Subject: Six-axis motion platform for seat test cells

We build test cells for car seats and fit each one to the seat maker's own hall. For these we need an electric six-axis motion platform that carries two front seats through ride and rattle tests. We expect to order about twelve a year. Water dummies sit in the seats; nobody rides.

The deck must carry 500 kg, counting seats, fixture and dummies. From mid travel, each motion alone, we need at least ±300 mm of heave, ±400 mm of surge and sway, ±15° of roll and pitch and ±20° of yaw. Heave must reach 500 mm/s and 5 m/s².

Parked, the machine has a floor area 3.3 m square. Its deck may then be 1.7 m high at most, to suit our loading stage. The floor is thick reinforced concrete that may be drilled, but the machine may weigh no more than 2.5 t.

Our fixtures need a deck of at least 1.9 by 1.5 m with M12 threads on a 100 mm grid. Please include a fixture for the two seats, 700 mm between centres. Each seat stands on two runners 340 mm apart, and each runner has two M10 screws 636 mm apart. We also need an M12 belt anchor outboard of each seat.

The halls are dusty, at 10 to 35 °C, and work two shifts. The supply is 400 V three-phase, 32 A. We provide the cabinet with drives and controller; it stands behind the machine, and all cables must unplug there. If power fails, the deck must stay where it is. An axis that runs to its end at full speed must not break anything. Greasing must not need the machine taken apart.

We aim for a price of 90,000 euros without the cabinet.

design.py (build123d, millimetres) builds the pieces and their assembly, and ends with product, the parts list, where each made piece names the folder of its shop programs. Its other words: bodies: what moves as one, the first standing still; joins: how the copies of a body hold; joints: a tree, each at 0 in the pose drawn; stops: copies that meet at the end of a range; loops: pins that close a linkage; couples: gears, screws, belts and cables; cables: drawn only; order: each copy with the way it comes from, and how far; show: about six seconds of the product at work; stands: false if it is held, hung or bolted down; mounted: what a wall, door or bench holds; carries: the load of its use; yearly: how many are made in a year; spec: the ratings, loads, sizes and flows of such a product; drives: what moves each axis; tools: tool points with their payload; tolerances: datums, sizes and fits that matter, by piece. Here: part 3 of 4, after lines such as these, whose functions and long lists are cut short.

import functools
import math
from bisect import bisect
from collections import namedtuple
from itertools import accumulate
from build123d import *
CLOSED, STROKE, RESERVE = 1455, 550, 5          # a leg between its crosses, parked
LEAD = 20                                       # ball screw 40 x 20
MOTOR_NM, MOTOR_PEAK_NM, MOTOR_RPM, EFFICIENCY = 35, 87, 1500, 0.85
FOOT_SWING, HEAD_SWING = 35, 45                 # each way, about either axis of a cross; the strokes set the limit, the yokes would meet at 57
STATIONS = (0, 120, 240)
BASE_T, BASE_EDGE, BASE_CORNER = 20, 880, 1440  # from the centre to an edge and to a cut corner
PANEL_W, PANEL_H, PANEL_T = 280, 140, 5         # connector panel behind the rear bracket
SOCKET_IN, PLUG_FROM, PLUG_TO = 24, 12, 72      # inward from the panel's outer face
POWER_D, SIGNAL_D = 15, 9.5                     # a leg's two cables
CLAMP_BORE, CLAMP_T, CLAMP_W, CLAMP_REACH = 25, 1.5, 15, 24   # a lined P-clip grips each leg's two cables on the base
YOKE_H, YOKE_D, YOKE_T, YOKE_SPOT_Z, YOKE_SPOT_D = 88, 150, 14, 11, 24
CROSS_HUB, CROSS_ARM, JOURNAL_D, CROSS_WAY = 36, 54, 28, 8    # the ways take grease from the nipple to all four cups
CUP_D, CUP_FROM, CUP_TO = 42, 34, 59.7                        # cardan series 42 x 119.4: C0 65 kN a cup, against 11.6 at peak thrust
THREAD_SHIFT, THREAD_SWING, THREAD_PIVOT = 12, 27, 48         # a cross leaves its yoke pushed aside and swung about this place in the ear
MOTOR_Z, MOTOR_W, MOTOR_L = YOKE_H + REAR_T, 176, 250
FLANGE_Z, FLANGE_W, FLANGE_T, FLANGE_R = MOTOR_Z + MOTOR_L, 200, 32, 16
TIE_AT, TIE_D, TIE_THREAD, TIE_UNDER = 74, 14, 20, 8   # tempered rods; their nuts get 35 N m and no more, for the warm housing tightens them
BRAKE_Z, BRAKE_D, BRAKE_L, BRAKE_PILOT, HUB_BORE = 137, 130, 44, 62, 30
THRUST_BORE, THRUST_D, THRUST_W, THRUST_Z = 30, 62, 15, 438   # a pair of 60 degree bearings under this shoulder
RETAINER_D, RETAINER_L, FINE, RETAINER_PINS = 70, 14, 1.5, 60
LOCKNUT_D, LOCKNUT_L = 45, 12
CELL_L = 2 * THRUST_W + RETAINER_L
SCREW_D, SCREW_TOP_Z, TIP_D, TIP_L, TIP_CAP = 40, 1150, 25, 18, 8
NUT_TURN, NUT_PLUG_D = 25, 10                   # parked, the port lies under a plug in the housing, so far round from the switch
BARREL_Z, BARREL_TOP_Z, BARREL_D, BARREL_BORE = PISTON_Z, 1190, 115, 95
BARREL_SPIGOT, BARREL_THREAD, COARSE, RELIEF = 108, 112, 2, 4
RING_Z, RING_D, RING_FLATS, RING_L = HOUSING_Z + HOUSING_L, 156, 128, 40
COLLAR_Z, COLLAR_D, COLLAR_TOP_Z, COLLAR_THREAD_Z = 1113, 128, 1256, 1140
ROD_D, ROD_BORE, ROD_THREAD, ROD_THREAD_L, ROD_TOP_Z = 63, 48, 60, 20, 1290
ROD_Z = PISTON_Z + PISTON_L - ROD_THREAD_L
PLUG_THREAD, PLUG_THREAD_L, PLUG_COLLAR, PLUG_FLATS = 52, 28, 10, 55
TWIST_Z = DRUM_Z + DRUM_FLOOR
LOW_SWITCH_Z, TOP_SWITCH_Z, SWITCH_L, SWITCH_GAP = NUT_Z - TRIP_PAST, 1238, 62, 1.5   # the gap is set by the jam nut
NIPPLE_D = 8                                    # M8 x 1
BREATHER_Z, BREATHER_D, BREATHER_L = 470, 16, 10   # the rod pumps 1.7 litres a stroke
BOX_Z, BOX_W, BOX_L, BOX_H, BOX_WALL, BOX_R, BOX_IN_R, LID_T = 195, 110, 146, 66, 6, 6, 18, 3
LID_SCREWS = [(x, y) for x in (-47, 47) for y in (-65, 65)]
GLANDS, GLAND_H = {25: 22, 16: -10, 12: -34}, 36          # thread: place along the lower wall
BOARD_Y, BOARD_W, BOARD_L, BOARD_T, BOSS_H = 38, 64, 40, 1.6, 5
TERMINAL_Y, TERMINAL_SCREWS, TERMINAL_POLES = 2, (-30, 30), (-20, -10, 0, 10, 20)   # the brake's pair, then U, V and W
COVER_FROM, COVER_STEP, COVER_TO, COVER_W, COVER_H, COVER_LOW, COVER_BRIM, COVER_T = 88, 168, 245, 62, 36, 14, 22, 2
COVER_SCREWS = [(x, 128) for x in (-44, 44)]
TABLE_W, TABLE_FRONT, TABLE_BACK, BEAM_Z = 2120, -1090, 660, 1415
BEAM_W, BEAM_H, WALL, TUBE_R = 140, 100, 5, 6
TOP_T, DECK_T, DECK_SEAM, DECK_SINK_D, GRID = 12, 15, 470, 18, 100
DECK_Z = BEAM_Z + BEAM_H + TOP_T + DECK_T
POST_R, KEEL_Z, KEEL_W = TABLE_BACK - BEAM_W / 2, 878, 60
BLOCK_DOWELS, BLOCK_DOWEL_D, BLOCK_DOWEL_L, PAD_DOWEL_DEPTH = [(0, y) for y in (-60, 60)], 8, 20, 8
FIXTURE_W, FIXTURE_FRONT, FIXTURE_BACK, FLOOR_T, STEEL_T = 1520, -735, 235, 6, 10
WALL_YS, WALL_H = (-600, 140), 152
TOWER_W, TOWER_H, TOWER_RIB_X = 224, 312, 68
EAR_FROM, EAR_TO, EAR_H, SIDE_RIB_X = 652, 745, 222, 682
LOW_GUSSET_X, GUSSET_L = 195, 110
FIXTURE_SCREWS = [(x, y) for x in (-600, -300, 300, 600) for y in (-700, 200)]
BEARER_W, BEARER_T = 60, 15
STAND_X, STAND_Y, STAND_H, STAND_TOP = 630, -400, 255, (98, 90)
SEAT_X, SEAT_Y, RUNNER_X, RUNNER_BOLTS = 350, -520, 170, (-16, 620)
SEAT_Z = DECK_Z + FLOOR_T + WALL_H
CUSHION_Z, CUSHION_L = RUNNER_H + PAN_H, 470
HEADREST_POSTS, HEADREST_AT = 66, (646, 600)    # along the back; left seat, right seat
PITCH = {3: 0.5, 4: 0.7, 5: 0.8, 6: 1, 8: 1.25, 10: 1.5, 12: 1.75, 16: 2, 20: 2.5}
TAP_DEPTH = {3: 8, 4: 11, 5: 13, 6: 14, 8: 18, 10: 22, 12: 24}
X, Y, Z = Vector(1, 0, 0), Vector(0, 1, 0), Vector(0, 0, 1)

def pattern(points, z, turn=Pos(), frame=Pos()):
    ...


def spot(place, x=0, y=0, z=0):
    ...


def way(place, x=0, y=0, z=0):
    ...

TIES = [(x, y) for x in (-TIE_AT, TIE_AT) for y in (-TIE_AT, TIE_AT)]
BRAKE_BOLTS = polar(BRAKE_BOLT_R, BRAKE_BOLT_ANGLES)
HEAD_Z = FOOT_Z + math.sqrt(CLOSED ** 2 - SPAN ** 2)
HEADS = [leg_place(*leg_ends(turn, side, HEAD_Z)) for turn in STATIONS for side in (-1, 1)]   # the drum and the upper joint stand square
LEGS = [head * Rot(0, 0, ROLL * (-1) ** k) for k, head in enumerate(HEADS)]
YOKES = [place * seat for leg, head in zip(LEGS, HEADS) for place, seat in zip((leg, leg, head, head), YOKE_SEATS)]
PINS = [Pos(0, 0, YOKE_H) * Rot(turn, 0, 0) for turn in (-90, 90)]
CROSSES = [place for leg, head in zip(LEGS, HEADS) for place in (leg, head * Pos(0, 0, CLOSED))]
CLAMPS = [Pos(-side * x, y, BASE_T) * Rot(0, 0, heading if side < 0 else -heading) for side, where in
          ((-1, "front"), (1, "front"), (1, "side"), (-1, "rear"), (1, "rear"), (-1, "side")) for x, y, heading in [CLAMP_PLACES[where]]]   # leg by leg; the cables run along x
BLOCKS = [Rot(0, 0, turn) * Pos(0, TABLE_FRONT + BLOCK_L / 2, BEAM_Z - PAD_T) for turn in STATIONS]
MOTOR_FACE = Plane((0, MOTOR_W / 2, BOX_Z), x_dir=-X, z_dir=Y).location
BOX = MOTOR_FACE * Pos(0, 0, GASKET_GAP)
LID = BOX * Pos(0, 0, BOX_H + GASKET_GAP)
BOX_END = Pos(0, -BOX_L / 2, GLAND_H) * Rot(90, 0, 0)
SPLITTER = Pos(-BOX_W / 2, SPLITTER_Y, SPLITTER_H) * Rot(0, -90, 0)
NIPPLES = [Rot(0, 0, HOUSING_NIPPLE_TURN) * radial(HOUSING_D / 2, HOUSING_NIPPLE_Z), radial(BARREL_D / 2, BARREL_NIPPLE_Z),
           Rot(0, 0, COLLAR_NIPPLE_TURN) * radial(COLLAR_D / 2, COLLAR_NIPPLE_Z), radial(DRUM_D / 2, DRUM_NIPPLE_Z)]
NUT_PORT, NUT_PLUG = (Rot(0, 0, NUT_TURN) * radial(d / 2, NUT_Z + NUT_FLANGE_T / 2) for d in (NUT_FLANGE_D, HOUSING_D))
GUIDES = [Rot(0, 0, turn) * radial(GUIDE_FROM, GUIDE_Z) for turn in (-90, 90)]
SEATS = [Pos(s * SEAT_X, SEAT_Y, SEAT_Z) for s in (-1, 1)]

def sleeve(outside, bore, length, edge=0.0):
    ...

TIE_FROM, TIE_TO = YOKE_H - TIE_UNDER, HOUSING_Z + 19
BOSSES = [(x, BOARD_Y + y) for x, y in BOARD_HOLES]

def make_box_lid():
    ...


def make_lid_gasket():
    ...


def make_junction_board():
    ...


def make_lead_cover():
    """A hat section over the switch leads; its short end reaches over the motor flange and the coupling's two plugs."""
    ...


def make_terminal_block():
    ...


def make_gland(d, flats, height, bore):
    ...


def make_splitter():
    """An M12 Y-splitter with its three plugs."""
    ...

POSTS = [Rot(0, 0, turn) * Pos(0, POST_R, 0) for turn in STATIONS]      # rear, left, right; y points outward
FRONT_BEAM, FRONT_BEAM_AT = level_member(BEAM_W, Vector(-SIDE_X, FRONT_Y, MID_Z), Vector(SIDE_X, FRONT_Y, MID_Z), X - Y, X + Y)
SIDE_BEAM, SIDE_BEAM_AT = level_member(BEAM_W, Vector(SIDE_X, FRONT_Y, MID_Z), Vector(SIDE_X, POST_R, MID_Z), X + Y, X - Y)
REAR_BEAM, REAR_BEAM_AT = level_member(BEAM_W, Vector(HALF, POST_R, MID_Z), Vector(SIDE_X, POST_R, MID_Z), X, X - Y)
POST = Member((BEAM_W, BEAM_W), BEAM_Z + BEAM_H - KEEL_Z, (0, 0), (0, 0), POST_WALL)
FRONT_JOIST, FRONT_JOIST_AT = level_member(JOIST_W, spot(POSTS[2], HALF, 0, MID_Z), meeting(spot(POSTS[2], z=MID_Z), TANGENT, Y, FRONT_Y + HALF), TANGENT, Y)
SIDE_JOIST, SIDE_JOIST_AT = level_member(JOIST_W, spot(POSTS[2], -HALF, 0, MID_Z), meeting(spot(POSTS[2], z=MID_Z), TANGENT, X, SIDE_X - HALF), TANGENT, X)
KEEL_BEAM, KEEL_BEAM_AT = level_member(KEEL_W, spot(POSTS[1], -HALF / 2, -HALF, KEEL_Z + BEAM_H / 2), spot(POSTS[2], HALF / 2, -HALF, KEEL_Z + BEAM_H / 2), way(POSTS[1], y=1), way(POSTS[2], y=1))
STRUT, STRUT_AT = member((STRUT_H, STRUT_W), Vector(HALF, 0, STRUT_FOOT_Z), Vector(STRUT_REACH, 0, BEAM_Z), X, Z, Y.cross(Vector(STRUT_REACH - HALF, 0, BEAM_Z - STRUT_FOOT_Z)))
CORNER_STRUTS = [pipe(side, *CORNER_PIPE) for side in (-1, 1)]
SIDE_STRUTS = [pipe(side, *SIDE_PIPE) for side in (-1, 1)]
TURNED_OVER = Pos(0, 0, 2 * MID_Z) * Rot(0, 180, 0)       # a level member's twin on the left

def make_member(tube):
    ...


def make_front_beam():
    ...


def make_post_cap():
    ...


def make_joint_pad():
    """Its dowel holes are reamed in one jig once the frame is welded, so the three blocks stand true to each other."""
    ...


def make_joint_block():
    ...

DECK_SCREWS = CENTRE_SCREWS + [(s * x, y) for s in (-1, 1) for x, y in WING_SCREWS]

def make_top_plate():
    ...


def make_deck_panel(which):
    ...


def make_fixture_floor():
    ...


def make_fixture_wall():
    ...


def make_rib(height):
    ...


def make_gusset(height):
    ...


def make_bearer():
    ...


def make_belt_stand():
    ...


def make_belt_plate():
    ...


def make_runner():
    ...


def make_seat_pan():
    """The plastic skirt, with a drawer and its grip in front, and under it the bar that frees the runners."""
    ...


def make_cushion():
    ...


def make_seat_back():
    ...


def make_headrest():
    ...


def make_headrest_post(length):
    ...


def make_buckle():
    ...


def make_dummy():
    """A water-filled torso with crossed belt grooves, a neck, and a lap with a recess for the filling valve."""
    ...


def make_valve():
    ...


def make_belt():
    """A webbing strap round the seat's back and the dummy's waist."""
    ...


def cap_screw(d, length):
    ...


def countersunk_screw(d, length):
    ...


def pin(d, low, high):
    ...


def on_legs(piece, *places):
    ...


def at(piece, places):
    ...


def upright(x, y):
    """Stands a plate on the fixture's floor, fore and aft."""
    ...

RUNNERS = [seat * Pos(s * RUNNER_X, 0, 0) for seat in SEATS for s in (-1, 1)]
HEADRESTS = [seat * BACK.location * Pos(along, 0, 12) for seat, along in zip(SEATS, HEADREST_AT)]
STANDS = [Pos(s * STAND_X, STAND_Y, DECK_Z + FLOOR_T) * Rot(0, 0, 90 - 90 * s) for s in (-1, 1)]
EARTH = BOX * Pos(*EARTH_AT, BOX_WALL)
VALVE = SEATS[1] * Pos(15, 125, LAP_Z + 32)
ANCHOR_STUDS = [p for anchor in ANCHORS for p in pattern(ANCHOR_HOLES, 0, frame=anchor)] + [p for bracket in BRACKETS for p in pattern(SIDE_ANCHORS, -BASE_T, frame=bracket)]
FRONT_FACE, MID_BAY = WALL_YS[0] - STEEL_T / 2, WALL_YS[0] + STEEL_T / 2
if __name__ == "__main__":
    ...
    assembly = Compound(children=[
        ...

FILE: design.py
        *on_legs(sleeve(10, 5.3, 0.5), EARTH * Pos(0, 0, 1)),  # Earth washer
        *on_legs(cap_screw(5, 16), EARTH * Pos(0, 0, 1.5)),  # Earth screw
        *on_legs(make_lid_gasket(), BOX * Pos(0, 0, BOX_H)),  # Lid gasket
        *on_legs(make_box_lid(), LID),  # Box lid
        *on_legs(cap_screw(4, 12), *pattern(LID_SCREWS, LID_T, frame=LID)),  # Lid screw
        *on_legs(make_junction_board(), BOX * Pos(0, BOARD_Y, BOX_WALL + BOSS_H)),  # Junction board
        *on_legs(cap_screw(3, 8), *pattern(BOSSES, BOX_WALL + BOSS_H + BOARD_T, frame=BOX)),  # Board screw
        *on_legs(make_terminal_block(), BOX * Pos(0, TERMINAL_Y, BOX_WALL)),  # Terminal block
        *on_legs(cap_screw(4, 12), *[BOX * Pos(x, TERMINAL_Y, BOX_WALL + 7) for x in TERMINAL_SCREWS]),  # Terminal screw
        *on_legs(make_gland(25, 29, 32, 16), BOX * BOX_END * Pos(GLANDS[25], 0)),  # Power gland
        *on_legs(make_gland(16, 19, 25, 10), BOX * BOX_END * Pos(GLANDS[16], 0)),  # Signal gland
        *on_legs(make_gland(12, 15, 22, 5), BOX * BOX_END * Pos(GLANDS[12], 0)),  # Switch gland
        *on_legs(make_splitter(), BOX * SPLITTER),  # Splitter
        *on_legs(cap_screw(4, 20), BOX * SPLITTER * Pos(0, 0, 14)),  # Splitter screw
        *on_legs(make_lead_cover(), MOTOR_FACE),  # Lead cover
        *on_legs(cap_screw(5, 10), *pattern(COVER_SCREWS, COVER_T, frame=MOTOR_FACE)),  # Cover screw
        FRONT_BEAM_AT * make_front_beam(),  # Front beam-1
        *at(make_member(SIDE_BEAM), [TURNED_OVER * SIDE_BEAM_AT, SIDE_BEAM_AT]),  # Side beam
        *at(make_member(REAR_BEAM), [TURNED_OVER * REAR_BEAM_AT, REAR_BEAM_AT]),  # Rear beam
        *at(make_member(FRONT_JOIST), [TURNED_OVER * FRONT_JOIST_AT, FRONT_JOIST_AT]),  # Front joist
        *at(make_member(SIDE_JOIST), [TURNED_OVER * SIDE_JOIST_AT, SIDE_JOIST_AT]),  # Side joist
        *at(make_member(POST), [post * Pos(0, 0, KEEL_Z) for post in POSTS]),  # Post
        *at(make_post_cap(), [post * Pos(0, 0, KEEL_Z - WALL) for post in POSTS]),  # Post cap
        *at(make_member(KEEL_BEAM), [Rot(0, 0, turn) * Pos(0, 0, z) * KEEL_BEAM_AT for z in (0, BEAM_Z - KEEL_Z) for turn in STATIONS]),  # Ring beam
        *at(make_member(STRUT), [post * Rot(0, 0, turn) * STRUT_AT for post in POSTS for turn in (0, 180)]),  # Strut
        CORNER_STRUTS[0][1] * make_member(CORNER_STRUTS[0][0]),  # Left corner strut-1
        CORNER_STRUTS[1][1] * make_member(CORNER_STRUTS[1][0]),  # Right corner strut-1
        SIDE_STRUTS[0][1] * make_member(SIDE_STRUTS[0][0]),  # Left side strut-1
        SIDE_STRUTS[1][1] * make_member(SIDE_STRUTS[1][0]),  # Right side strut-1
        *at(make_joint_pad(), BLOCKS),  # Joint pad
        *at(make_joint_block(), BLOCKS),  # Joint block
        *at(pin(BLOCK_DOWEL_D, 0, BLOCK_DOWEL_L), [p for block in BLOCKS for p in pattern(BLOCK_DOWELS, PAD_DOWEL_DEPTH - BLOCK_DOWEL_L, frame=block)]),  # Block dowel
        Pos(0, 0, BEAM_Z + BEAM_H) * make_top_plate(),  # Top plate-1
        Pos(0, 0, DECK_Z - DECK_T) * make_deck_panel("centre"),  # Centre deck-1
        Pos(0, 0, DECK_Z - DECK_T) * make_deck_panel("left"),  # Left deck-1
        Pos(0, 0, DECK_Z - DECK_T) * make_deck_panel("right"),  # Right deck-1
        *at(countersunk_screw(8, 25), pattern(DECK_SCREWS, DECK_Z)),  # Deck screw
        Pos(0, 0, DECK_Z) * make_fixture_floor(),  # Fixture floor-1
        *at(make_fixture_wall(), [Pos(0, y + STEEL_T / 2, DECK_Z + FLOOR_T) * Rot(90, 0, 0) for y in WALL_YS]),  # Fixture wall
        *at(make_rib(TOWER_H), [upright(s * TOWER_RIB_X, MID_BAY) for s in (-1, 1)]),  # Tower rib
        *at(make_rib(EAR_H), [upright(s * SIDE_RIB_X, MID_BAY) for s in (-1, 1)]),  # Side rib
        *at(make_gusset(TOWER_H), [upright(s * TOWER_RIB_X, FRONT_FACE) for s in (-1, 1)]),  # Tower gusset
        *at(make_gusset(EAR_H), [upright(s * SIDE_RIB_X, FRONT_FACE) for s in (-1, 1)]),  # Side gusset
        *at(make_gusset(WALL_H), [upright(s * LOW_GUSSET_X, FRONT_FACE) for s in (-1, 1)]),  # Low gusset
        *at(make_bearer(), [Pos(r.position.X, MID_BAY, SEAT_Z - BEARER_T) for r in RUNNERS]),  # Bearer
        *at(make_belt_stand(), [stand * Pos(0, STEEL_T / 2, 0) * Rot(90, 0, 0) for stand in STANDS]),  # Belt stand
        *at(make_belt_plate(), [stand * Pos(0, 0, STAND_H) for stand in STANDS]),  # Belt plate
        *at(cap_screw(12, 20), pattern(FIXTURE_SCREWS, DECK_Z + FLOOR_T)),  # Fixture screw
        *at(make_runner(), RUNNERS),  # Seat runner
        *at(cap_screw(10, 20), [runner * Pos(0, y, 6) for runner in RUNNERS for y in RUNNER_BOLTS]),  # Seat screw
        *at(make_seat_pan(), SEATS),  # Seat pan
        *at(make_cushion(), SEATS),  # Cushion
        *at(make_seat_back(), SEATS),  # Seat back
        *at(make_headrest(), HEADRESTS),  # Headrest
        *at(make_headrest_post(150), [h * Pos(-120, s * HEADREST_POSTS, 0) for h in HEADRESTS for s in (-1, 1)]),  # Headrest post
        SEATS[1] * Pos(-240, CUSHION_L - 70, CUSHION_Z) * make_buckle(),  # Buckle-1
        SEATS[1] * make_dummy(),  # Dummy-1
        VALVE * make_valve(),  # Dummy valve-1
        SEATS[1] * make_belt(),  # Belt-1
    ])


# ================================================================ what it is made of
BLACK, WHITE, BRIGHT, BARE = "#141414 paint", "#f0f0ee paint", "aluminium", "#6f6c70 steel"
ALUMINIUM, STEEL, CLOTH = "aluminium 6061-T6", "mild steel S235", "#232323 cloth"


def thread(male, d, pitch, low, high, x=0, y=0):
    return {"male": male, "d": d, "pitch": pitch, "from": [x, y, low], "to": [x, y, high]}


def made(material, finish, names, **more):
    return {name: {"folder": name.lower().replace(" ", "_"), "material": material, "finish": finish, **more} for name in names}


def bought(name, finish, material, grams, *threads, **more):
    return {"bought": name, "finish": finish, "material": material, "grams": grams, **({"threads": list(threads)} if threads else {}), **more}


# Screws without a lock nut or spring washer are set in medium threadlocker. An anchor is drawn without its 170 in the floor
SCREWS = {"Anchor stud": "ROD M20x55", "Anchor washer": "ISO7089 M20", "Anchor nut": "ISO4032 M20", "Dowel": "ISO2338 12x36", "Bracket bolt": "ISO4017 M16x40", "Panel screw": "ISO4762 M6x16",
          "Yoke screw": "ISO4017 M10x30", "Tie nut": "ISO7040 M12", "Brake screw": "ISO4762 M6x50", "Encoder screw": "ISO4762 M3x6", "Lug screw": "ISO4762 M6x16", "Housing screw": "ISO4762 M10x40",
          "Nut screw": "ISO4762 M8x25", "Tip screw": "ISO4762 M8x25", "Ring screw": "ISO4762 M8x55", "Box screw": "ISO4762 M5x16", "Lid screw": "ISO4762 M4x12", "Board screw": "ISO4762 M3x8",
          "Terminal screw": "ISO4762 M4x12", "Splitter screw": "ISO4762 M4x20", "Cover screw": "ISO4762 M5x10", "Deck screw": "ISO10642 M8x25", "Fixture screw": "ISO4762 M12x20", "Seat screw": "ISO4762 M10x20",
          "Bracket washer": "ISO7089 M16", "Tie washer": "ISO7089 M12", "Access plug": "ISO4026 M10x10", "Switch nut": "ISO4035 M12x1", "Earth stud": "ISO4017 M8x20", "Earth nut": "ISO4032 M8",
          "Hub screw": "ISO4762 M5x16", "Tie jam nut": "ISO4035 M12", "Clamp screw": "ISO4762 M6x16", "Block dowel": "ISO2338 8x20",
          "Earth screw": "ISO4762 M5x16", "Earth washer": "DIN137 M5", "Signal gland": "GLAND M16", "Switch gland": "GLAND M12", "Motor bearing inner": "BEARING 6205", "Motor bearing outer": "BEARING 6205"}
BALL_SCREW, THRUST_BEARING, CAR_SEAT = "ball screw 40 x 20 with DIN 69051-5 flanged nut and machined ends", "angular contact ball bearing 30 x 62 x 15, 60 degrees, sealed, relubricable", "car front seat on runners"
BRAKE, ENCODER, DUMMY = "spring-applied brake 50 N m, 24 V 30 W", "multi-turn absolute encoder 58, 5 V, blind hollow shaft and spring tether", "water ballast dummy, drained"
TABLE_TUBES = ["Side beam", "Rear beam", "Front joist", "Side joist", "Post", "Ring beam", "Strut", "Left corner strut", "Right corner strut", "Left side strut", "Right side strut"]
FIXTURE_PLATES = ["Fixture floor", "Fixture wall", "Tower rib", "Side rib", "Tower gusset", "Side gusset", "Low gusset", "Bearer", "Belt plate"]

PIECES = {
    **made(STEEL, "#22211f paint", ["Base half"]),
    **made(STEEL, "zinc steel", ["Anchor plate", "Lifting lug"]),
    **made(STEEL, BLACK, ["Connector panel"]),
    **made("ductile iron", BLACK, ["Bracket", "Yoke"]),
    **made("case-hardening steel 16MnCr5", "steel", ["Cross"]),
    **made(ALUMINIUM, BRIGHT, ["Rear plate"], threads=[thread(False, 12, PITCH[12], YOKE_H, MOTOR_Z, x, y) for x, y in TIES]),
    **made("aluminium 6063-T6", "#141414 anodised aluminium", ["Motor housing"]),
    **made(ALUMINIUM, "#141414 anodised aluminium", ["Motor flange", "Terminal box", "Box lid"]),
    **made("aluminium 5052-H32", "#141414 anodised aluminium", ["Lead cover"]),
    **made("aluminium 5052-H32", BRIGHT, ["Rating plate"]),
    **made("alloy steel 42CrMo4", "zinc steel", ["Tie rod"], threads=[thread(True, 12, PITCH[12], TIE_FROM, MOTOR_Z - 3), thread(True, 12, PITCH[12], TIE_TO - TIE_THREAD - 1, TIE_TO)]),
    **made("steel C45", "steel", ["Rotor shaft"]),
    **made(ALUMINIUM, "#141414 anodised aluminium", ["Bearing housing"], threads=[thread(False, RETAINER_D, FINE, THRUST_Z - CELL_L, THRUST_Z - 2 * THRUST_W - 2)]),
    **made(ALUMINIUM, "#141414 anodised aluminium", ["Twist drum"], threads=[thread(False, RETAINER_D, FINE, TWIST_Z + 2 * THRUST_W + 2, TWIST_Z + CELL_L)]),
    **made("steel C45", "steel", ["Retainer"], threads=[thread(True, RETAINER_D, FINE, 0, RETAINER_L)]),
    **made("acetal (POM)", "white plastic", ["Tip support"]),
    **made("phosphor bronze", "bronze", ["Guide block", "Rod bush", "Wear ring"]),
    **made("steel C45", "steel", ["Piston"], threads=[thread(False, ROD_THREAD, COARSE, ROD_Z, ROD_Z + ROD_THREAD_L)]),
    **made("steel C45", "chrome", ["Rod"], threads=[thread(True, ROD_THREAD, COARSE, ROD_Z, ROD_Z + ROD_THREAD_L - RELIEF), thread(False, PLUG_THREAD, COARSE, ROD_TOP_Z - PLUG_THREAD_L - 2, ROD_TOP_Z)]),
    **made("alloy steel 42CrMo4", "steel", ["Rod end"], threads=[thread(True, PLUG_THREAD, COARSE, ROD_TOP_Z - PLUG_THREAD_L, ROD_TOP_Z - RELIEF), thread(True, THRUST_BORE, FINE, TWIST_Z + 2 * THRUST_W + 1, TWIST_Z + CELL_L)]),
    **made("TPU", "#c8781e plastic", ["Lower buffer", "Upper buffer"]),
    **made("structural steel S355", BLACK, ["Barrel"], threads=[thread(True, BARREL_THREAD, COARSE, RING_Z, RING_Z + RING_L - RELIEF), thread(True, BARREL_THREAD, COARSE, COLLAR_THREAD_Z + 2, BARREL_TOP_Z)]),
    **made("steel C45", "nickel", ["Barrel ring"], threads=[thread(False, BARREL_THREAD, COARSE, RING_Z, RING_Z + RING_L)]),
    **made("steel C45", "nickel", ["Collar"], threads=[thread(False, BARREL_THREAD, COARSE, COLLAR_THREAD_Z, BARREL_TOP_Z - RELIEF)]),
    **made("rubber NBR", "black rubber", ["Box gasket", "Lid gasket"]),
    **made("FR4", "green board", ["Junction board"]),
    **made(ALUMINIUM, WHITE, ["Front beam"], inside="#101010 paint"),
    **made(ALUMINIUM, WHITE, [*TABLE_TUBES, "Post cap", "Joint pad", "Joint block", "Top plate"]),
    **made(ALUMINIUM, "#b4b6b6 aluminium", ["Centre deck", "Left deck", "Right deck"]),
    **made(STEEL, BARE, FIXTURE_PLATES),
    **made(STEEL, "#34322e steel", ["Belt stand"]),
    **{name: {"bought": standard, "finish": "zinc steel" if standard[:3] in ("ISO", "ROD") else "steel"} for name, standard in SCREWS.items()},
    "Power socket": bought("M25 panel feed-through, 4 poles 630 V 45 A and 2 brake poles, keyed, IP67", "nickel", "brass", 70, thread(True, 25, FINE, -8, 0), thread(True, 25, FINE, 6, SOCKET_IN - PANEL_T)),
    "Signal socket": bought("M20 panel feed-through, 17 poles, keyed, IP67", "nickel", "brass", 40, thread(True, 20, FINE, -8, 0), thread(True, 20, FINE, 6, SOCKET_IN - PANEL_T)),

    "Power plug": bought("M25 cable plug with cable clamp, 4 poles 630 V 45 A and 2 brake poles, keyed, IP67", "nickel", "brass", 130, thread(False, 25, FINE, PLUG_FROM, SOCKET_IN)),
    "Signal plug": bought("M20 cable plug with cable clamp, 17 poles, keyed, IP67", "nickel", "brass", 80, thread(False, 20, FINE, PLUG_FROM, SOCKET_IN)),
    "Cable clamp": bought("rubber-lined P-clip DIN 3016, 25 x 15", "black rubber", "steel", 18),
    "Needle cup": bought("universal joint bearing 28 x 42, full complement, with seal and thrust washer", "blackened steel", "steel", 150),
    "Circlip": bought("circlip DIN 472 42 x 1.75", "blackened steel", "spring steel", 5, flexible=True),
    "Cross nipple": bought("angled grease nipple DIN 71412 C M8 x 1", "zinc steel", "steel", 9, thread(True, NIPPLE_D, 1, -5.5, 0)),
    "Stator": bought("frameless servo motor stator 160 x 110, 5.5 kW 400 V 35 N m, with thermal switch", "copper", "steel", 10500),
    "Rotor": bought("frameless servo motor rotor 98 x 110, permanent magnets", "steel", "steel", 4900),
    "Wave washer": bought("wave spring washer for a 52 bearing, FREE 3.5", "blackened steel", "spring steel", 4),
    "Brake": bought(BRAKE, "zinc steel", "steel", 3300, *[thread(False, 6, PITCH[6], BRAKE_Z, BRAKE_Z + TAP_DEPTH[6], x, y) for x, y in BRAKE_BOLTS]),
    "Brake hub": bought(BRAKE, "steel", "steel", 300),
    "Encoder": bought(ENCODER, "#2a4a8a plastic", "aluminium", 160),
    "Encoder hub": bought(ENCODER, "steel", "steel", 35),
    "Key": bought("parallel key DIN 6885 A 8 x 7 x 18", "steel", "steel", 7),
    "Coupling": bought("steel disc coupling 68 x 54, 60 N m rated, 120 N m peak, keyed clamp hubs", "aluminium", "aluminium", 420),
    "Thrust bearing inner": bought(THRUST_BEARING, "steel", "steel", 100),
    "Thrust bearing outer": bought(THRUST_BEARING, "steel", "steel", 130),
    "Locknut": bought("precision locknut M30 x 1.5 with axial locking screws", "blackened steel", "steel", 80, thread(False, THRUST_BORE, FINE, 0, LOCKNUT_L)),
    "Ball screw": bought(BALL_SCREW, "steel", "steel", 6400, thread(True, THRUST_BORE, FINE, THRUST_Z - CELL_L, THRUST_Z - 2 * THRUST_W + 1),
                         thread(False, 8, PITCH[8], SCREW_TOP_Z + TIP_L - TAP_DEPTH[8], SCREW_TOP_Z + TIP_L)),
    "Tip washer": bought("large washer ISO 7093 M8", "zinc steel", "steel", 6),
    "Ball nut": bought(BALL_SCREW, "steel", "steel", 1450),
    "Wiper": bought("rod wiper seal 63 x 73 x 7, metal cased", "black rubber", "rubber NBR", 25),   # its lip is drawn as it lies on the rod
    "Breather": bought("flush breather plug M16 x 1.5 with sintered filter", "blackened steel", "steel", 12, thread(True, BREATHER_D, FINE, -BREATHER_L, 0)),
    "Grease plug": bought("screw plug DIN 906 M10 x 1", "brass", "brass", 4, thread(True, NUT_PLUG_D, 1, -8, 0)),
    "Grease nipple": bought("grease nipple DIN 71412 A M8 x 1", "brass", "brass", 5, thread(True, NIPPLE_D, 1, -5.5, 0)),
    "Limit switch": bought("inductive proximity switch M12 x 1, flush, range 2 mm, 24 V PNP, NO and NC outputs", "nickel", "brass", 30, thread(True, 12, 1, -SWITCH_L, 8)),
    "Switch plug": bought("angled M12 sensor plug, keyed", "#5cb878 plastic", "TPU", 12, thread(False, 12, 1, 0, 9)),   # its coupling nut is drawn as one with it
    "Cable tie": bought("cable tie 4.8 x 430", "black plastic", "PA6", 2, flexible=True),
    "Grommet": bought("sleeve grommet 24 x 20 x 18", "black rubber", "rubber NBR", 4),
    "Earth lug": bought("ring terminal M5 for 2.5 mm2, tinned", "tin", "copper", 2),
    "Terminal block": bought("motor terminal block, 5 poles 690 V 57 A", "#9a9a96 plastic", "PA6", 60),
    "Power gland": bought("cable gland M25 x 1.5", "nickel", "brass", 55, thread(True, 25, FINE, -8, 0)),
    "Splitter": bought("M12 Y-splitter with keyed plugs", "#5cb878 plastic", "TPU", 55),
    "Seat runner": bought(CAR_SEAT, BLACK, "steel", 2000),
    "Seat pan": bought(CAR_SEAT, "#3c3c3c plastic", "PP", 8000),
    "Cushion": bought(CAR_SEAT, CLOTH, "foam", 3500),
    "Seat back": bought(CAR_SEAT, CLOTH, "foam", 8000),
    "Headrest": bought(CAR_SEAT, CLOTH, "foam", 700),
    "Headrest post": bought(CAR_SEAT, "steel", "steel", 120),
    "Buckle": bought(CAR_SEAT, "#8a2a18 plastic", "ABS", 200),
    "Dummy": bought(DUMMY, "#eeebdc plastic", "HDPE", 7000),
    "Dummy valve": bought(DUMMY, "#2a64b4 plastic", "brass", 200),
    "Belt": bought("webbing strap 30 x 1.5", "#8c9090 cloth", "fabric", 90, flexible=True),
}


def copies(name, first, last=None):
    return [f"{name}-{n}" for n in range(first, (last or first) + 1)]


def share(name, k, each=1):
    """The copies that belong to leg, yoke or seat number k, counted from 0."""
    return copies(name, k * each + 1, (k + 1) * each)


def shares(k, *names):
    return [copy for name in names for copy in (share(name[0], k, name[1]) if isinstance(name, tuple) else share(name, k))]


def yoke_set(y):
    return shares(y, "Yoke", ("Yoke screw", 6), ("Needle cup", 2), ("Circlip", 2))


def listed(v):
    return [round(c, 5) for c in v]


# ================================================================ how it moves
THRUST = round(2 * math.pi * EFFICIENCY * 1000 / LEAD)    # N for each N m of the motor
TABLE_COUNTS = {"Front beam": 1, "Side beam": 2, "Rear beam": 2, "Front joist": 2, "Side joist": 2, "Post": 3, "Post cap": 3, "Ring beam": 6, "Strut": 6, "Left corner strut": 1, "Right corner strut": 1,
                "Left side strut": 1, "Right side strut": 1, "Joint pad": 3, "Joint block": 3, "Block dowel": 6, "Top plate": 1, "Centre deck": 1, "Left deck": 1, "Right deck": 1, "Deck screw": len(DECK_SCREWS), "Fixture floor": 1,
                **{name: 2 for name in (*FIXTURE_PLATES[1:], "Belt stand", "Seat pan", "Cushion", "Seat back", "Headrest")}, "Bearer": 4, "Fixture screw": len(FIXTURE_SCREWS), "Seat runner": 4,
                "Seat screw": 8, "Headrest post": 4, "Buckle": 1, "Dummy": 1, "Dummy valve": 1, "Belt": 1}
bodies = {"base": ["Base half-1"], "table": shares(0, *TABLE_COUNTS.items()) + [copy for k in range(6) for copy in yoke_set(4 * k + 3)]}
joints, loops, couples, drives, stops, joins = [], [], [], [], [], []
for k, leg in enumerate(LEGS):
    n, foot, head = k + 1, listed(leg.position), listed(spot(leg, z=CLOSED))
    level, upper, along = (listed(way(leg, *axis)) for axis in (X, Y, Z))
    head_level, head_upper = (listed(way(HEADS[k], *axis)) for axis in (X, Y))
    bodies |= {
        f"lower cross {n}": shares(2 * k, "Cross", "Cross nipple"),
        f"cylinder {n}": yoke_set(4 * k + 1) + share("Thrust bearing outer", 2 * k, 2) + share("Retainer", 2 * k) + share("Grease nipple", k, 4)[:3] + shares(
            k, "Rear plate", "Motor housing", "Motor flange", ("Tie rod", 4), ("Tie washer", 4), ("Tie nut", 4), "Stator", ("Motor bearing outer", 2), "Wave washer", "Brake", ("Brake screw", 4), "Encoder",
            ("Encoder screw", 2), ("Lifting lug", 2), ("Lug screw", 4), "Rating plate", "Bearing housing", ("Housing screw", 6), "Lower buffer", "Upper buffer", "Barrel", "Barrel ring",
            ("Ring screw", 8), "Collar", "Rod bush", "Wiper", ("Limit switch", 2), ("Switch plug", 2), "Terminal box", ("Box screw", 4), "Box lid", ("Lid screw", 4), "Junction board",
            ("Board screw", 4), "Terminal block", ("Terminal screw", 2), "Power gland", "Signal gland", "Switch gland", "Splitter", "Splitter screw", "Lead cover", ("Cover screw", 2),
            ("Access plug", 2), "Breather", ("Switch nut", 2), ("Cable tie", 2), "Grommet", "Earth lug", "Earth washer", "Earth screw", ("Tie jam nut", 4), "Grease plug", "Box gasket", "Lid gasket"),
        f"rotor {n}": share("Thrust bearing inner", 2 * k, 2) + share("Locknut", 2 * k) + shares(
            k, "Rotor", "Rotor shaft", ("Motor bearing inner", 2), "Brake hub", "Encoder hub", "Hub screw", ("Key", 3), "Coupling", "Ball screw", "Tip support", "Tip washer", "Tip screw"),
        f"rod {n}": share("Thrust bearing inner", 2 * k + 1, 2) + share("Locknut", 2 * k + 1) + shares(k, "Ball nut", ("Nut screw", 8), "Piston", "Wear ring", ("Guide block", 2), "Rod", "Rod end"),
        f"drum {n}": yoke_set(4 * k + 2) + share("Thrust bearing outer", 2 * k + 1, 2) + share("Retainer", 2 * k + 1) + share("Twist drum", k) + share("Grease nipple", k, 4)[3:],
        f"upper cross {n}": shares(2 * k + 1, "Cross", "Cross nipple")}
    joints += [
        {"name": f"foot swing {n}", "type": "hinge", "on": "base", "moves": f"lower cross {n}", "at": foot, "axis": upper, "range": [-FOOT_SWING, FOOT_SWING]},
        {"name": f"foot tilt {n}", "type": "hinge", "on": f"lower cross {n}", "moves": f"cylinder {n}", "at": foot, "axis": level, "range": [-FOOT_SWING, FOOT_SWING]},
        {"name": f"leg {n}", "type": "slide", "on": f"cylinder {n}", "moves": f"rod {n}", "at": listed(spot(leg, z=COLLAR_TOP_Z)), "axis": along, "range": [-RESERVE, STROKE + RESERVE]},
        {"name": f"motor {n}", "type": "hinge", "on": f"cylinder {n}", "moves": f"rotor {n}", "at": listed(spot(leg, z=FLANGE_Z)), "axis": along},
        {"name": f"twist {n}", "type": "hinge", "on": f"rod {n}", "moves": f"drum {n}", "at": listed(spot(leg, z=TWIST_Z + THRUST_W)), "axis": along},
        {"name": f"head swing {n}", "type": "hinge", "on": f"drum {n}", "moves": f"upper cross {n}", "at": head, "axis": head_upper, "range": [-HEAD_SWING, HEAD_SWING]}]
    if k == 0:
        joints.append({"name": "head tilt 1", "type": "hinge", "on": "upper cross 1", "moves": "table", "at": head, "axis": head_level, "range": [-HEAD_SWING, HEAD_SWING]})
    else:
        loops += [{"between": [f"upper cross {n}", "table"], "at": listed(spot(HEADS[k], s * (CUP_FROM + CROSS_ARM) / 2, 0, CLOSED)), "axis": head_level} for s in (-1, 1)]   # its two journals
    couples.append({"follows": f"motor {n}", "drive": f"leg {n}", "ratio": -360 / LEAD, "between": [f"Ball screw-{n}", f"Ball nut-{n}"], "unit": True})
    drives.append({"joint": f"leg {n}", "by": [f"Stator-{n}", f"Rotor-{n}"], "rated": THRUST * MOTOR_NM, "peak": THRUST * MOTOR_PEAK_NM, "speed": MOTOR_RPM * LEAD / 60, "brake": True})
    stops += [{"joint": f"leg {n}", "at": -RESERVE, "between": [f"Ball nut-{n}", f"Lower buffer-{n}"]}, {"joint": f"leg {n}", "at": STROKE + RESERVE, "between": [f"Piston-{n}", f"Upper buffer-{n}"]}]
    joins += [[f"{a}-{n}", f"{b}-{n}", how] for a, b, how in (
        ("Stator", "Motor housing", "press"), ("Rotor", "Rotor shaft", "glue"), ("Coupling", "Rotor shaft", "clamp"), ("Coupling", "Ball screw", "clamp"),
        ("Rating plate", "Motor housing", "glue"), ("Lower buffer", "Bearing housing", "glue"), ("Upper buffer", "Collar", "glue"), ("Rod bush", "Collar", "press"), ("Wiper", "Collar", "press"),
        ("Grommet", "Terminal box", "press"))]
    joins += [[bearing, f"Rotor shaft-{n}", "press"] for bearing in share("Motor bearing inner", k, 2)]
    joins += [[f"Dowel-{n}", f"Bracket-{k // 2 + 1}", "press"], [f"Block dowel-{n}", f"Joint block-{k // 2 + 1}", "press"]]
    joins += [[key, f"{shaft}-{n}", "press"] for key, shaft in zip(share("Key", k, 3), ["Rotor shaft"] * 2 + ["Ball screw"])]
    joins += [[ring, f"{shaft}-{n}", "press"] for ring, shaft in zip(share("Thrust bearing inner", k, 4), ["Ball screw"] * 2 + ["Rod end"] * 2)]
    joins += [[cup, f"Yoke-{y + 1}", "press"] for y in range(4 * k, 4 * k + 4) for cup in share("Needle cup", y, 2)]
    joins += [[tie, f"Barrel-{n}", "tie"] for tie in share("Cable tie", k, 2)]
    joins += [[f"{a}-{n}", f"{b}-{n}", "glue"] for a, b in (("Rod", "Piston"), ("Rod end", "Rod"), ("Barrel ring", "Barrel"), ("Collar", "Barrel"), ("Tip screw", "Ball screw"))]
    joins += [[retainer, f"{housing}-{n}", "glue"] for retainer, housing in zip(share("Retainer", k, 2), ("Bearing housing", "Twist drum"))]


def posed(surge=0, sway=0, heave=0, roll=0, pitch=0, yaw=0):
    """The six strokes that put the table there, from the parked pose."""
    table = Pos(sway, surge, HEAD_Z + heave) * Rot(pitch, roll, yaw) * Pos(0, 0, -HEAD_Z)
    return {f"leg {k + 1}": round((spot(table * leg, z=CLOSED) - leg.position).length - CLOSED) for k, leg in enumerate(LEGS)}


# From the middle of the stroke the table heaves 330, shifts 450, rolls 20, pitches 19 and yaws 26 degrees each way; no set of strokes swings a joint past its range.
MID = 340                                       # heave to the middle of the stroke
SHOW = [posed(heave=MID, pitch=13, surge=-150), posed(heave=MID, roll=13, sway=150), posed(heave=MID + 130, yaw=15), posed()]

# ================================================================ welds: MIG
# Fillets, but for the base: a butt weld from both sides, ground flush; its bevels are not drawn
# Each joint block is warmed and welded on its dowels; the six seats are then measured, and the controller takes their true places.
# The welder drills a 3 vent in each wall that a tube's end covers; these are not drawn
for s, side in enumerate(("Left", "Right"), 1):
    post = f"Post-{s + 1}"
    joins += [[a, b, "weld"] for a, b in (
        (f"Side beam-{s}", "Front beam-1"), (f"Side beam-{s}", f"Rear beam-{s}"), (f"Rear beam-{s}", "Post-1"), (f"Front joist-{s}", post), (f"Front joist-{s}", "Front beam-1"),
        (f"Side joist-{s}", post), (f"Side joist-{s}", f"Side beam-{s}"), (f"{side} corner strut-1", post), (f"{side} corner strut-1", "Front beam-1"), (f"{side} corner strut-1", f"Side beam-{s}"),
        (f"{side} side strut-1", post), (f"{side} side strut-1", f"Side beam-{s}"), (f"Joint pad-{4 - s}", f"Side beam-{s}"), (f"Joint pad-{4 - s}", f"Rear beam-{s}"), (f"Joint pad-{4 - s}", f"Side joist-{s}"),
        ("Top plate-1", f"Side beam-{s}"), ("Top plate-1", f"Rear beam-{s}"), (f"Belt stand-{s}", "Fixture floor-1"), (f"Belt stand-{s}", f"Side rib-{s}"), (f"Belt plate-{s}", f"Belt stand-{s}"), (f"Fixture wall-{s}", "Fixture floor-1"))]
    joins += [[f"{name}-{s}", other, "weld"] for name in ("Tower rib", "Side rib") for other in ("Fixture wall-1", "Fixture wall-2", "Fixture floor-1")]
    joins += [[f"{name}-{s}", other, "weld"] for name in ("Tower gusset", "Side gusset", "Low gusset") for other in ("Fixture wall-1", "Fixture floor-1")]
    joins += [[bearer, f"Fixture wall-{s}", "weld"] for bearer in copies("Bearer", 1, 4)]
STRUT_HEADS = ("Rear beam-2", "Rear beam-1", "Side joist-1", "Front joist-1", "Front joist-2", "Side joist-2")
joins += [[f"Strut-{k + 1}", other, "weld"] for k, beam in enumerate(STRUT_HEADS) for other in (beam, f"Post-{k // 2 + 1}")]
joins += [[f"Ring beam-{k + 1}", f"Post-{(k + step) % 3 + 1}", "weld"] for k in range(6) for step in (1, 2)]
joins += [[f"{a}-{n}", f"{b}-{n}", "weld"] for a, b in (("Post cap", "Post"), ("Joint block", "Joint pad")) for n in (1, 2, 3)]
joins += [["Joint pad-1", "Front beam-1", "weld"], ["Top plate-1", "Front beam-1", "weld"], ["Base half-1", "Base half-2", "weld"], ["Dummy-1", "Cushion-2", "rests"], ["Belt-1", "Seat back-2", "tie"], ["Belt-1", "Dummy-1", "tie"]]


# ================================================================ order of assembly
def put(names, direction=None, travel=None):
    return {"put": names, **({"from": listed(direction), "travel": travel} if direction is not None else {})}


def group(name, *steps):
    return {"group": name, "steps": list(steps)}


def threaded(name, y):
    """A cross goes into a yoke one journal first, with the yoke pushed aside, and is swung in between the ears."""
    yoke, nudge = YOKES[y], 0.3
    slant = way(yoke * Rot(-THREAD_SWING, 0, 0), y=-1)
    return {"put": [name], "path": [listed(way(yoke, x=-nudge)), listed(slant * 34), listed(way(yoke, z=60))], "lead": nudge * 360 / THREAD_SWING,
            "at": listed(spot(yoke, 0, THREAD_PIVOT - THREAD_SHIFT, YOKE_H)), "aside": {f"Yoke-{y + 1}": listed(way(yoke, y=-THREAD_SHIFT))}}


def cups(y):
    """A yoke's two cups are pressed in over the journals, each followed by its circlip."""
    return [put([f"{name}-{2 * y + p + 1}"], way(YOKES[y] * PINS[p], z=1), 36) for p in (0, 1) for name in ("Needle cup", "Circlip")]


def cardan(j):
    """A whole joint, built on the bench."""
    return [group(f"cross {j + 1}", put(share("Yoke", 2 * j)), threaded(f"Cross-{j + 1}", 2 * j), *cups(2 * j), put(share("Cross nipple", j), way(CROSSES[j], z=1), 10)),
            group(f"joint {j + 1}", put(share("Yoke", 2 * j + 1)), threaded(f"@cross {j + 1}", 2 * j + 1), *cups(2 * j + 1))]


def yoke_screws(y):
    """Three a side, in under the other yoke's ears."""
    return [{"put": share("Yoke screw", 2 * y + i, 3), "path": [listed(way(YOKES[y], z=32)), listed(way(YOKES[y], x=side * 50))]} for i, side in enumerate((1, -1))]


def bearing(name, n):
    return [f"{name} inner-{n}", f"{name} outer-{n}"]


def leg_steps(k):
    n, leg = k + 1, LEGS[k]
    up, out, side = way(leg, z=1), way(leg, y=1), way(leg, x=1)

    def mine(name, each=1):
        return share(name, k, each)

    def cell(c, direction):
        """The pair is pressed on by its inner rings; the locknut is tightened before the retainer closes round it."""
        return [*[put(bearing("Thrust bearing", 2 * c + i), direction, 80) for i in (1, 2)], put(share("Locknut", c), direction, 45), put(share("Retainer", c), direction, 45)]

    keys, nipples = mine("Key", 3), mine("Grease nipple", 4)
    return [
        group(f"piston {n}", put(mine("Piston")), put(mine("Wear ring"), -up, 35), *[put([block], way(leg * place, z=1), 15) for block, place in zip(mine("Guide block", 2), GUIDES)]),
        group(f"spindle {n}", put(mine("Ball screw") + mine("Ball nut")), put([f"@piston {n}"], up, 670), put(mine("Nut screw", 8), -up, 30), put(mine("Tip support"), up, 30),
              put(mine("Tip washer"), up, 10), put(mine("Tip screw"), up, 30), put(mine("Rod"), up, 620)),
        group(f"barrel {n}", put(mine("Barrel")), put(mine("Barrel ring"), -up, 70)),
        group(f"collar {n}", put(mine("Collar")), put(mine("Rod bush"), -up, 120), put(mine("Wiper"), up, 12), put(mine("Upper buffer"), -up, 85)),
        group(f"cylinder {n}", put(mine("Bearing housing")), put(mine("Lower buffer"), up, 95), put([f"@spindle {n}"], up, 175), *cell(2 * k, -up),
              put(keys[2:], out, 10), put(mine("Coupling"), -up, 30), put([f"@barrel {n}"], up, 790), put(mine("Ring screw", 8), up, 60),
              put([f"@collar {n}"], up, 185), put(mine("Rod end"), up, 35), put(mine("Twist drum"), up, 60), *cell(2 * k + 1, up),
              put(mine("Motor flange"), -up, 70), put(mine("Housing screw", 6), -up, 45)),
        # Both motor bearings are pressed on by their inner rings, with the shaft standing on the press; their outer rings slide into their seats.
        group(f"rotor {n}", put(mine("Rotor shaft")), put(mine("Rotor"), -up, 210), put(bearing("Motor bearing", 2 * k + 2), up, 50), put(keys[:2], out, 10),
              put(mine("Brake") + mine("Brake hub"), -up, 80), put(bearing("Motor bearing", 2 * k + 1), -up, 40)),
        group(f"stator {n}", put(mine("Motor housing")), put(mine("Stator"), up, 190)),
        *cardan(2 * k), *cardan(2 * k + 1),
        group(f"leg {n}", put(mine("Rear plate")), put(mine("Wave washer"), up, 20), put([f"@rotor {n}"], up, 40), put(mine("Brake screw", 4), -up, 62),
              put(mine("Encoder") + mine("Encoder hub"), -up, 35), put(mine("Hub screw"), -up, 30), put(mine("Encoder screw", 2), -up, 40),
              put([f"@stator {n}"], up, 250), put(mine("Tie rod", 4), up, 45), put(mine("Tie jam nut", 4), -up, 10), put([f"@cylinder {n}"], up, 105),
              put(mine("Tie washer", 4), up, 22), put(mine("Tie nut", 4), up, 22), put(mine("Access plug", 2), out, 12), put(mine("Breather"), -side, 15), put(mine("Grease plug"), way(leg * NUT_PLUG, z=1), 10),
              *[step for i, s in enumerate((-side, side)) for step in (put(share("Lifting lug", 2 * k + i), s, 10), put(share("Lug screw", 2 * k + i, 2), s, 20))],
              put(mine("Rating plate"), side, 5), put(mine("Box gasket"), out, 10), put(mine("Terminal box"), out, 10), put(mine("Box screw", 4), out, 80),
              put(mine("Terminal block"), out, 65), put(mine("Terminal screw", 2), out, 70),
              put(mine("Grommet"), out, 80), put(mine("Earth lug"), out, 65), put(mine("Earth washer"), out, 65), put(mine("Earth screw"), out, 80),
              put(mine("Junction board"), out, 60), put(mine("Board screw", 4), out, 65), put(shares(k, "Power gland", "Signal gland", "Switch gland"), -up, 12), put(mine("Splitter"), side, 10),
              put(mine("Splitter screw"), side, 28), put(mine("Lid gasket"), out, 10), put(mine("Box lid"), out, 10), put(mine("Lid screw", 4), out, 15), put(mine("Lead cover"), out, 30),
              put(mine("Cover screw", 2), out, 12), *[put([nipple], way(place * hole, z=1), 10) for nipple, place, hole in zip(nipples, (leg, leg, leg, HEADS[k]), NIPPLES)],
              put(mine("Limit switch", 2), out, 45), put(mine("Switch nut", 2), out, 35), put(mine("Switch plug", 2), out, 12), {"put": mine("Cable tie", 2), "in_place": "tied"},
              put([f"@joint {2 * k + 1}"], -up, 20), *yoke_screws(4 * k + 1), put([f"@joint {2 * k + 2}"], up, 20), *yoke_screws(4 * k + 2))]


def seat_copies(s):
    return shares(s, ("Seat runner", 2), "Seat pan", "Cushion", "Seat back", "Headrest", ("Headrest post", 2)) + ["Buckle-1"] * s


# A leg is slung from its lugs and its barrel, bolted to its bracket and propped. The crane lowers the table on the six upper pilots and holds it until they are bolted.
ORDER = [
    put(["Base half-1"]), put(["Base half-2"], Z, 30), put(copies("Anchor plate", 1, 3), Z, 30), put(copies("Bracket", 1, 3), Z, 30), put(copies("Dowel", 1, 6), Z, 45),
    put(copies("Bracket washer", 1, 18), Z, 10), put(copies("Bracket bolt", 1, 18), Z, 45),
    *[put(copies(name, 1, len(ANCHOR_STUDS)), Z, 40) for name in ("Anchor stud", "Anchor washer", "Anchor nut")],
    group("panel", put(["Connector panel-1"]), put(copies("Power socket", 1, 6) + copies("Signal socket", 1, 6), -Y, 28), put(["Earth stud-1"], -Y, 25), put(["Earth nut-1"], Y, 20)),
    put(["@panel"], Y, 40), put(copies("Panel screw", 1, 3), Y, 20),
    *[step for k, leg in enumerate(LEGS) for step in (*leg_steps(k), put([f"@leg {k + 1}"], way(leg, z=1), 20), *yoke_screws(4 * k))],
    put(copies("Power plug", 1, 6) + copies("Signal plug", 1, 6), -Y, 14), put(copies("Cable clamp", 1, 6), Z, 10), put(copies("Clamp screw", 1, 6), Z, 20),
    *[group(f"block {k + 1}", put(share("Joint block", k)), put(share("Block dowel", k, 2), Z, 15)) for k in range(3)],
    group("table", put(["Front beam-1"]), put(copies("Side beam", 1, 2), Z, 110), put(copies("Rear beam", 1, 2), Z, 110), put(["Post-1"], -Z, 110), put(copies("Front joist", 1, 2), Z, 110),
          put(copies("Post", 2, 3), -Z, 110), put(copies("Side joist", 1, 2), Z, 110), put(copies("Ring beam", 4, 6), Z, 110), put(copies("Ring beam", 1, 3), -Z, 110), put(copies("Post cap", 1, 3), -Z, 10),
          *[put([f"Strut-{k + 1}"], way(POSTS[k // 2], x=0.8 - 1.6 * (k % 2), z=-0.6), 20) for k in range(6)],
          *[put([f"{side} {kind} strut-1"], way(POSTS[s], y=0.8, z=-0.6), 20) for kind in ("side", "corner") for s, side in ((1, "Left"), (2, "Right"))],
          put(copies("Joint pad", 1, 3), -Z, 20), put(["Top plate-1"], Z, 20), *[put([f"@block {n}"], -Z, 20) for n in (1, 2, 3)]),
    put(["@table"], Z, 700), *[step for k in range(6) for step in yoke_screws(4 * k + 3)],
    put(["Centre deck-1", "Left deck-1", "Right deck-1"], Z, 20), put(copies("Deck screw", 1, len(DECK_SCREWS)), Z, 30),
    group("fixture", put(["Fixture floor-1"]), put(copies("Fixture wall", 1, 2), Z, 20), put(shares(0, ("Tower rib", 2), ("Side rib", 2)), Z, TOWER_H), put(copies("Belt stand", 1, 2), Z, TOWER_H),
          put(shares(0, ("Tower gusset", 2), ("Side gusset", 2), ("Low gusset", 2)), Z, TOWER_H), put(copies("Bearer", 1, 4), Z, 30), put(copies("Belt plate", 1, 2), Z, 10)),
    put(["@fixture"], Z, 20), put(copies("Fixture screw", 1, len(FIXTURE_SCREWS)), Z, 25),
    *[put(seat_copies(s), Z, 200) for s in (0, 1)], put(copies("Seat screw", 1, 8), Z, 22),
    put(["Dummy-1", "Dummy valve-1"], (Z - Y).normalized(), 200), {"put": ["Belt-1"], "in_place": "tied"}]

# ================================================================ cables
# Supply, all from the cabinet through the connector panel; the cabinet's stop circuit ramps the drives down, drops the brakes and removes torque.
#   400 V three-phase, 32 A in all: six servo drives. Each motor takes 12 A rated and 30 A peak through its orange cable (4 x 2.5 mm2 and a pair) and terminal block.
#   Earth: the orange cable's fourth core ends on a screw of its own in the motor housing; the sockets' shells and the earth stud bond panel and base.
#   24 V, 1.25 A a leg: each drive's safe brake output switches both poles and watches the coil's current; the pair in the orange cable goes by the terminal block straight to the coil.
#   24 V, 0.04 A a leg: through the grey cable to J1 and the board's 0.5 A fuse, for both limit switches (splitter, J2) and the stator's thermal switch (J3); these return by J1.
#   The lower switch is read at its NC output and the upper at its NO, so a broken lead reads as a limit. The controller slows a leg before them; if it fails, they stop the drive and the buffers take the rest.
#   5 V, 0.15 A a leg: the encoder, over J4 and J5 and the grey cable to the drive's feedback input.
#   Cables pass their glands as bare ends, and are then screwed into the terminal block and the board's coded terminal plugs.
ORANGE, GREY, THIN = "#f07a28 plastic", "#8a8c90 plastic", "black rubber"
LEAD_D, CORE_D, LYING, BEND = 4.5, 3.5, BASE_T + 9, 62
COILS = {5: (-470, 65, 180), 2: (555, -10, 210)}          # spare length of the side legs' power cables: centre and radius


def cable(d, finish, body_name, place, *points):
    """A cable on one body, through points that each have a direction."""
    return {"d": d, "finish": finish, "through": [[body_name, listed(spot(place, *p)), listed(way(place, *heading).normalized())] for p, heading in points]}


def floor_way(k, power):
    """The way of a leg's cable from its slack loop through its clamp to the connector panel; x as for the left side."""
    lane = (0 if power else 16) + (34 if k in (2, 5) else 0)
    edge = [(-905 + lane, 40 - lane / 2, LYING), (-620 + lane, 535 - lane / 2, LYING), (-350 + lane, 1000 - lane / 2, LYING + 3), (-300 + lane / 2, 1120, LYING + 10), (-275 + lane / 3, 1245, 68 + lane / 3)]
    step, side = 0 if power else 14, -1 if k in (1, 2, 3) else 1
    height = CLAMP_T + (POWER_D / 2 if power else CLAMP_BORE - SIGNAL_D / 2)
    ends = [spot(CLAMPS[k], along, 0, height) for along in (-CLAMP_W, 0, CLAMP_W)]
    held = [(side * p.X, p.Y, p.Z) for p in (ends if way(CLAMPS[k], x=1).Y > 0 else ends[::-1])]
    if k == 0:
        return [(-1205 + step, -845, 150), (-1120, -925 + step, 42 + step), (-950, -905 + step, LYING + step / 2), (-860 - step, -770, LYING), (-990 - step, -440, LYING), (-1000 + lane, -200, LYING), edge[0], *held, *edge[1:]]
    if k == 1:
        return [(-1225 + step, -820, 165), (-1150, -905 + step, 48 + step), (-950, -900 + step, LYING + 5), (-800 + step, -640, LYING), (-800 + step, -300, LYING), (-845 + lane, 40, LYING + 16), *held, *edge[1:]]
    if k in (2, 5):
        out = [(-1340 + step, -590, 160), (-1450 + step, -520, 50), (-1420 + step, -380, 9), (-1270, -335 + step, LYING + 4), *held, (-1000 + lane / 2, -205, LYING + 18)]
        if not power:
            return out + edge
        x, y, r = COILS[k]
        turns = [(-abs(x) + (r - 4 * (i // 6)) * math.cos(a := math.radians(210 + 60 * i)), y + (r - 4 * (i // 6)) * math.sin(a), LYING + 2.5 * i) for i in range(16)]
        return out + [(-860, y - 40, LYING + 16), *turns, (-abs(x) - r - 10, y + r + 60, LYING + 18), (-470 + lane, 800, LYING + 16), *edge[2:]]
    high = 30 * (k - 3)
    return [(-110 - step, 1445, 205), (-255 - step, 1400, 130), (-235 - step, 1170, 85), (-120, 1075 - step, 68), (30, 1035 - step, LYING + 4 + high), *held, (245 + step, 1150, LYING + 28), (305 + step, 1290, 90)]
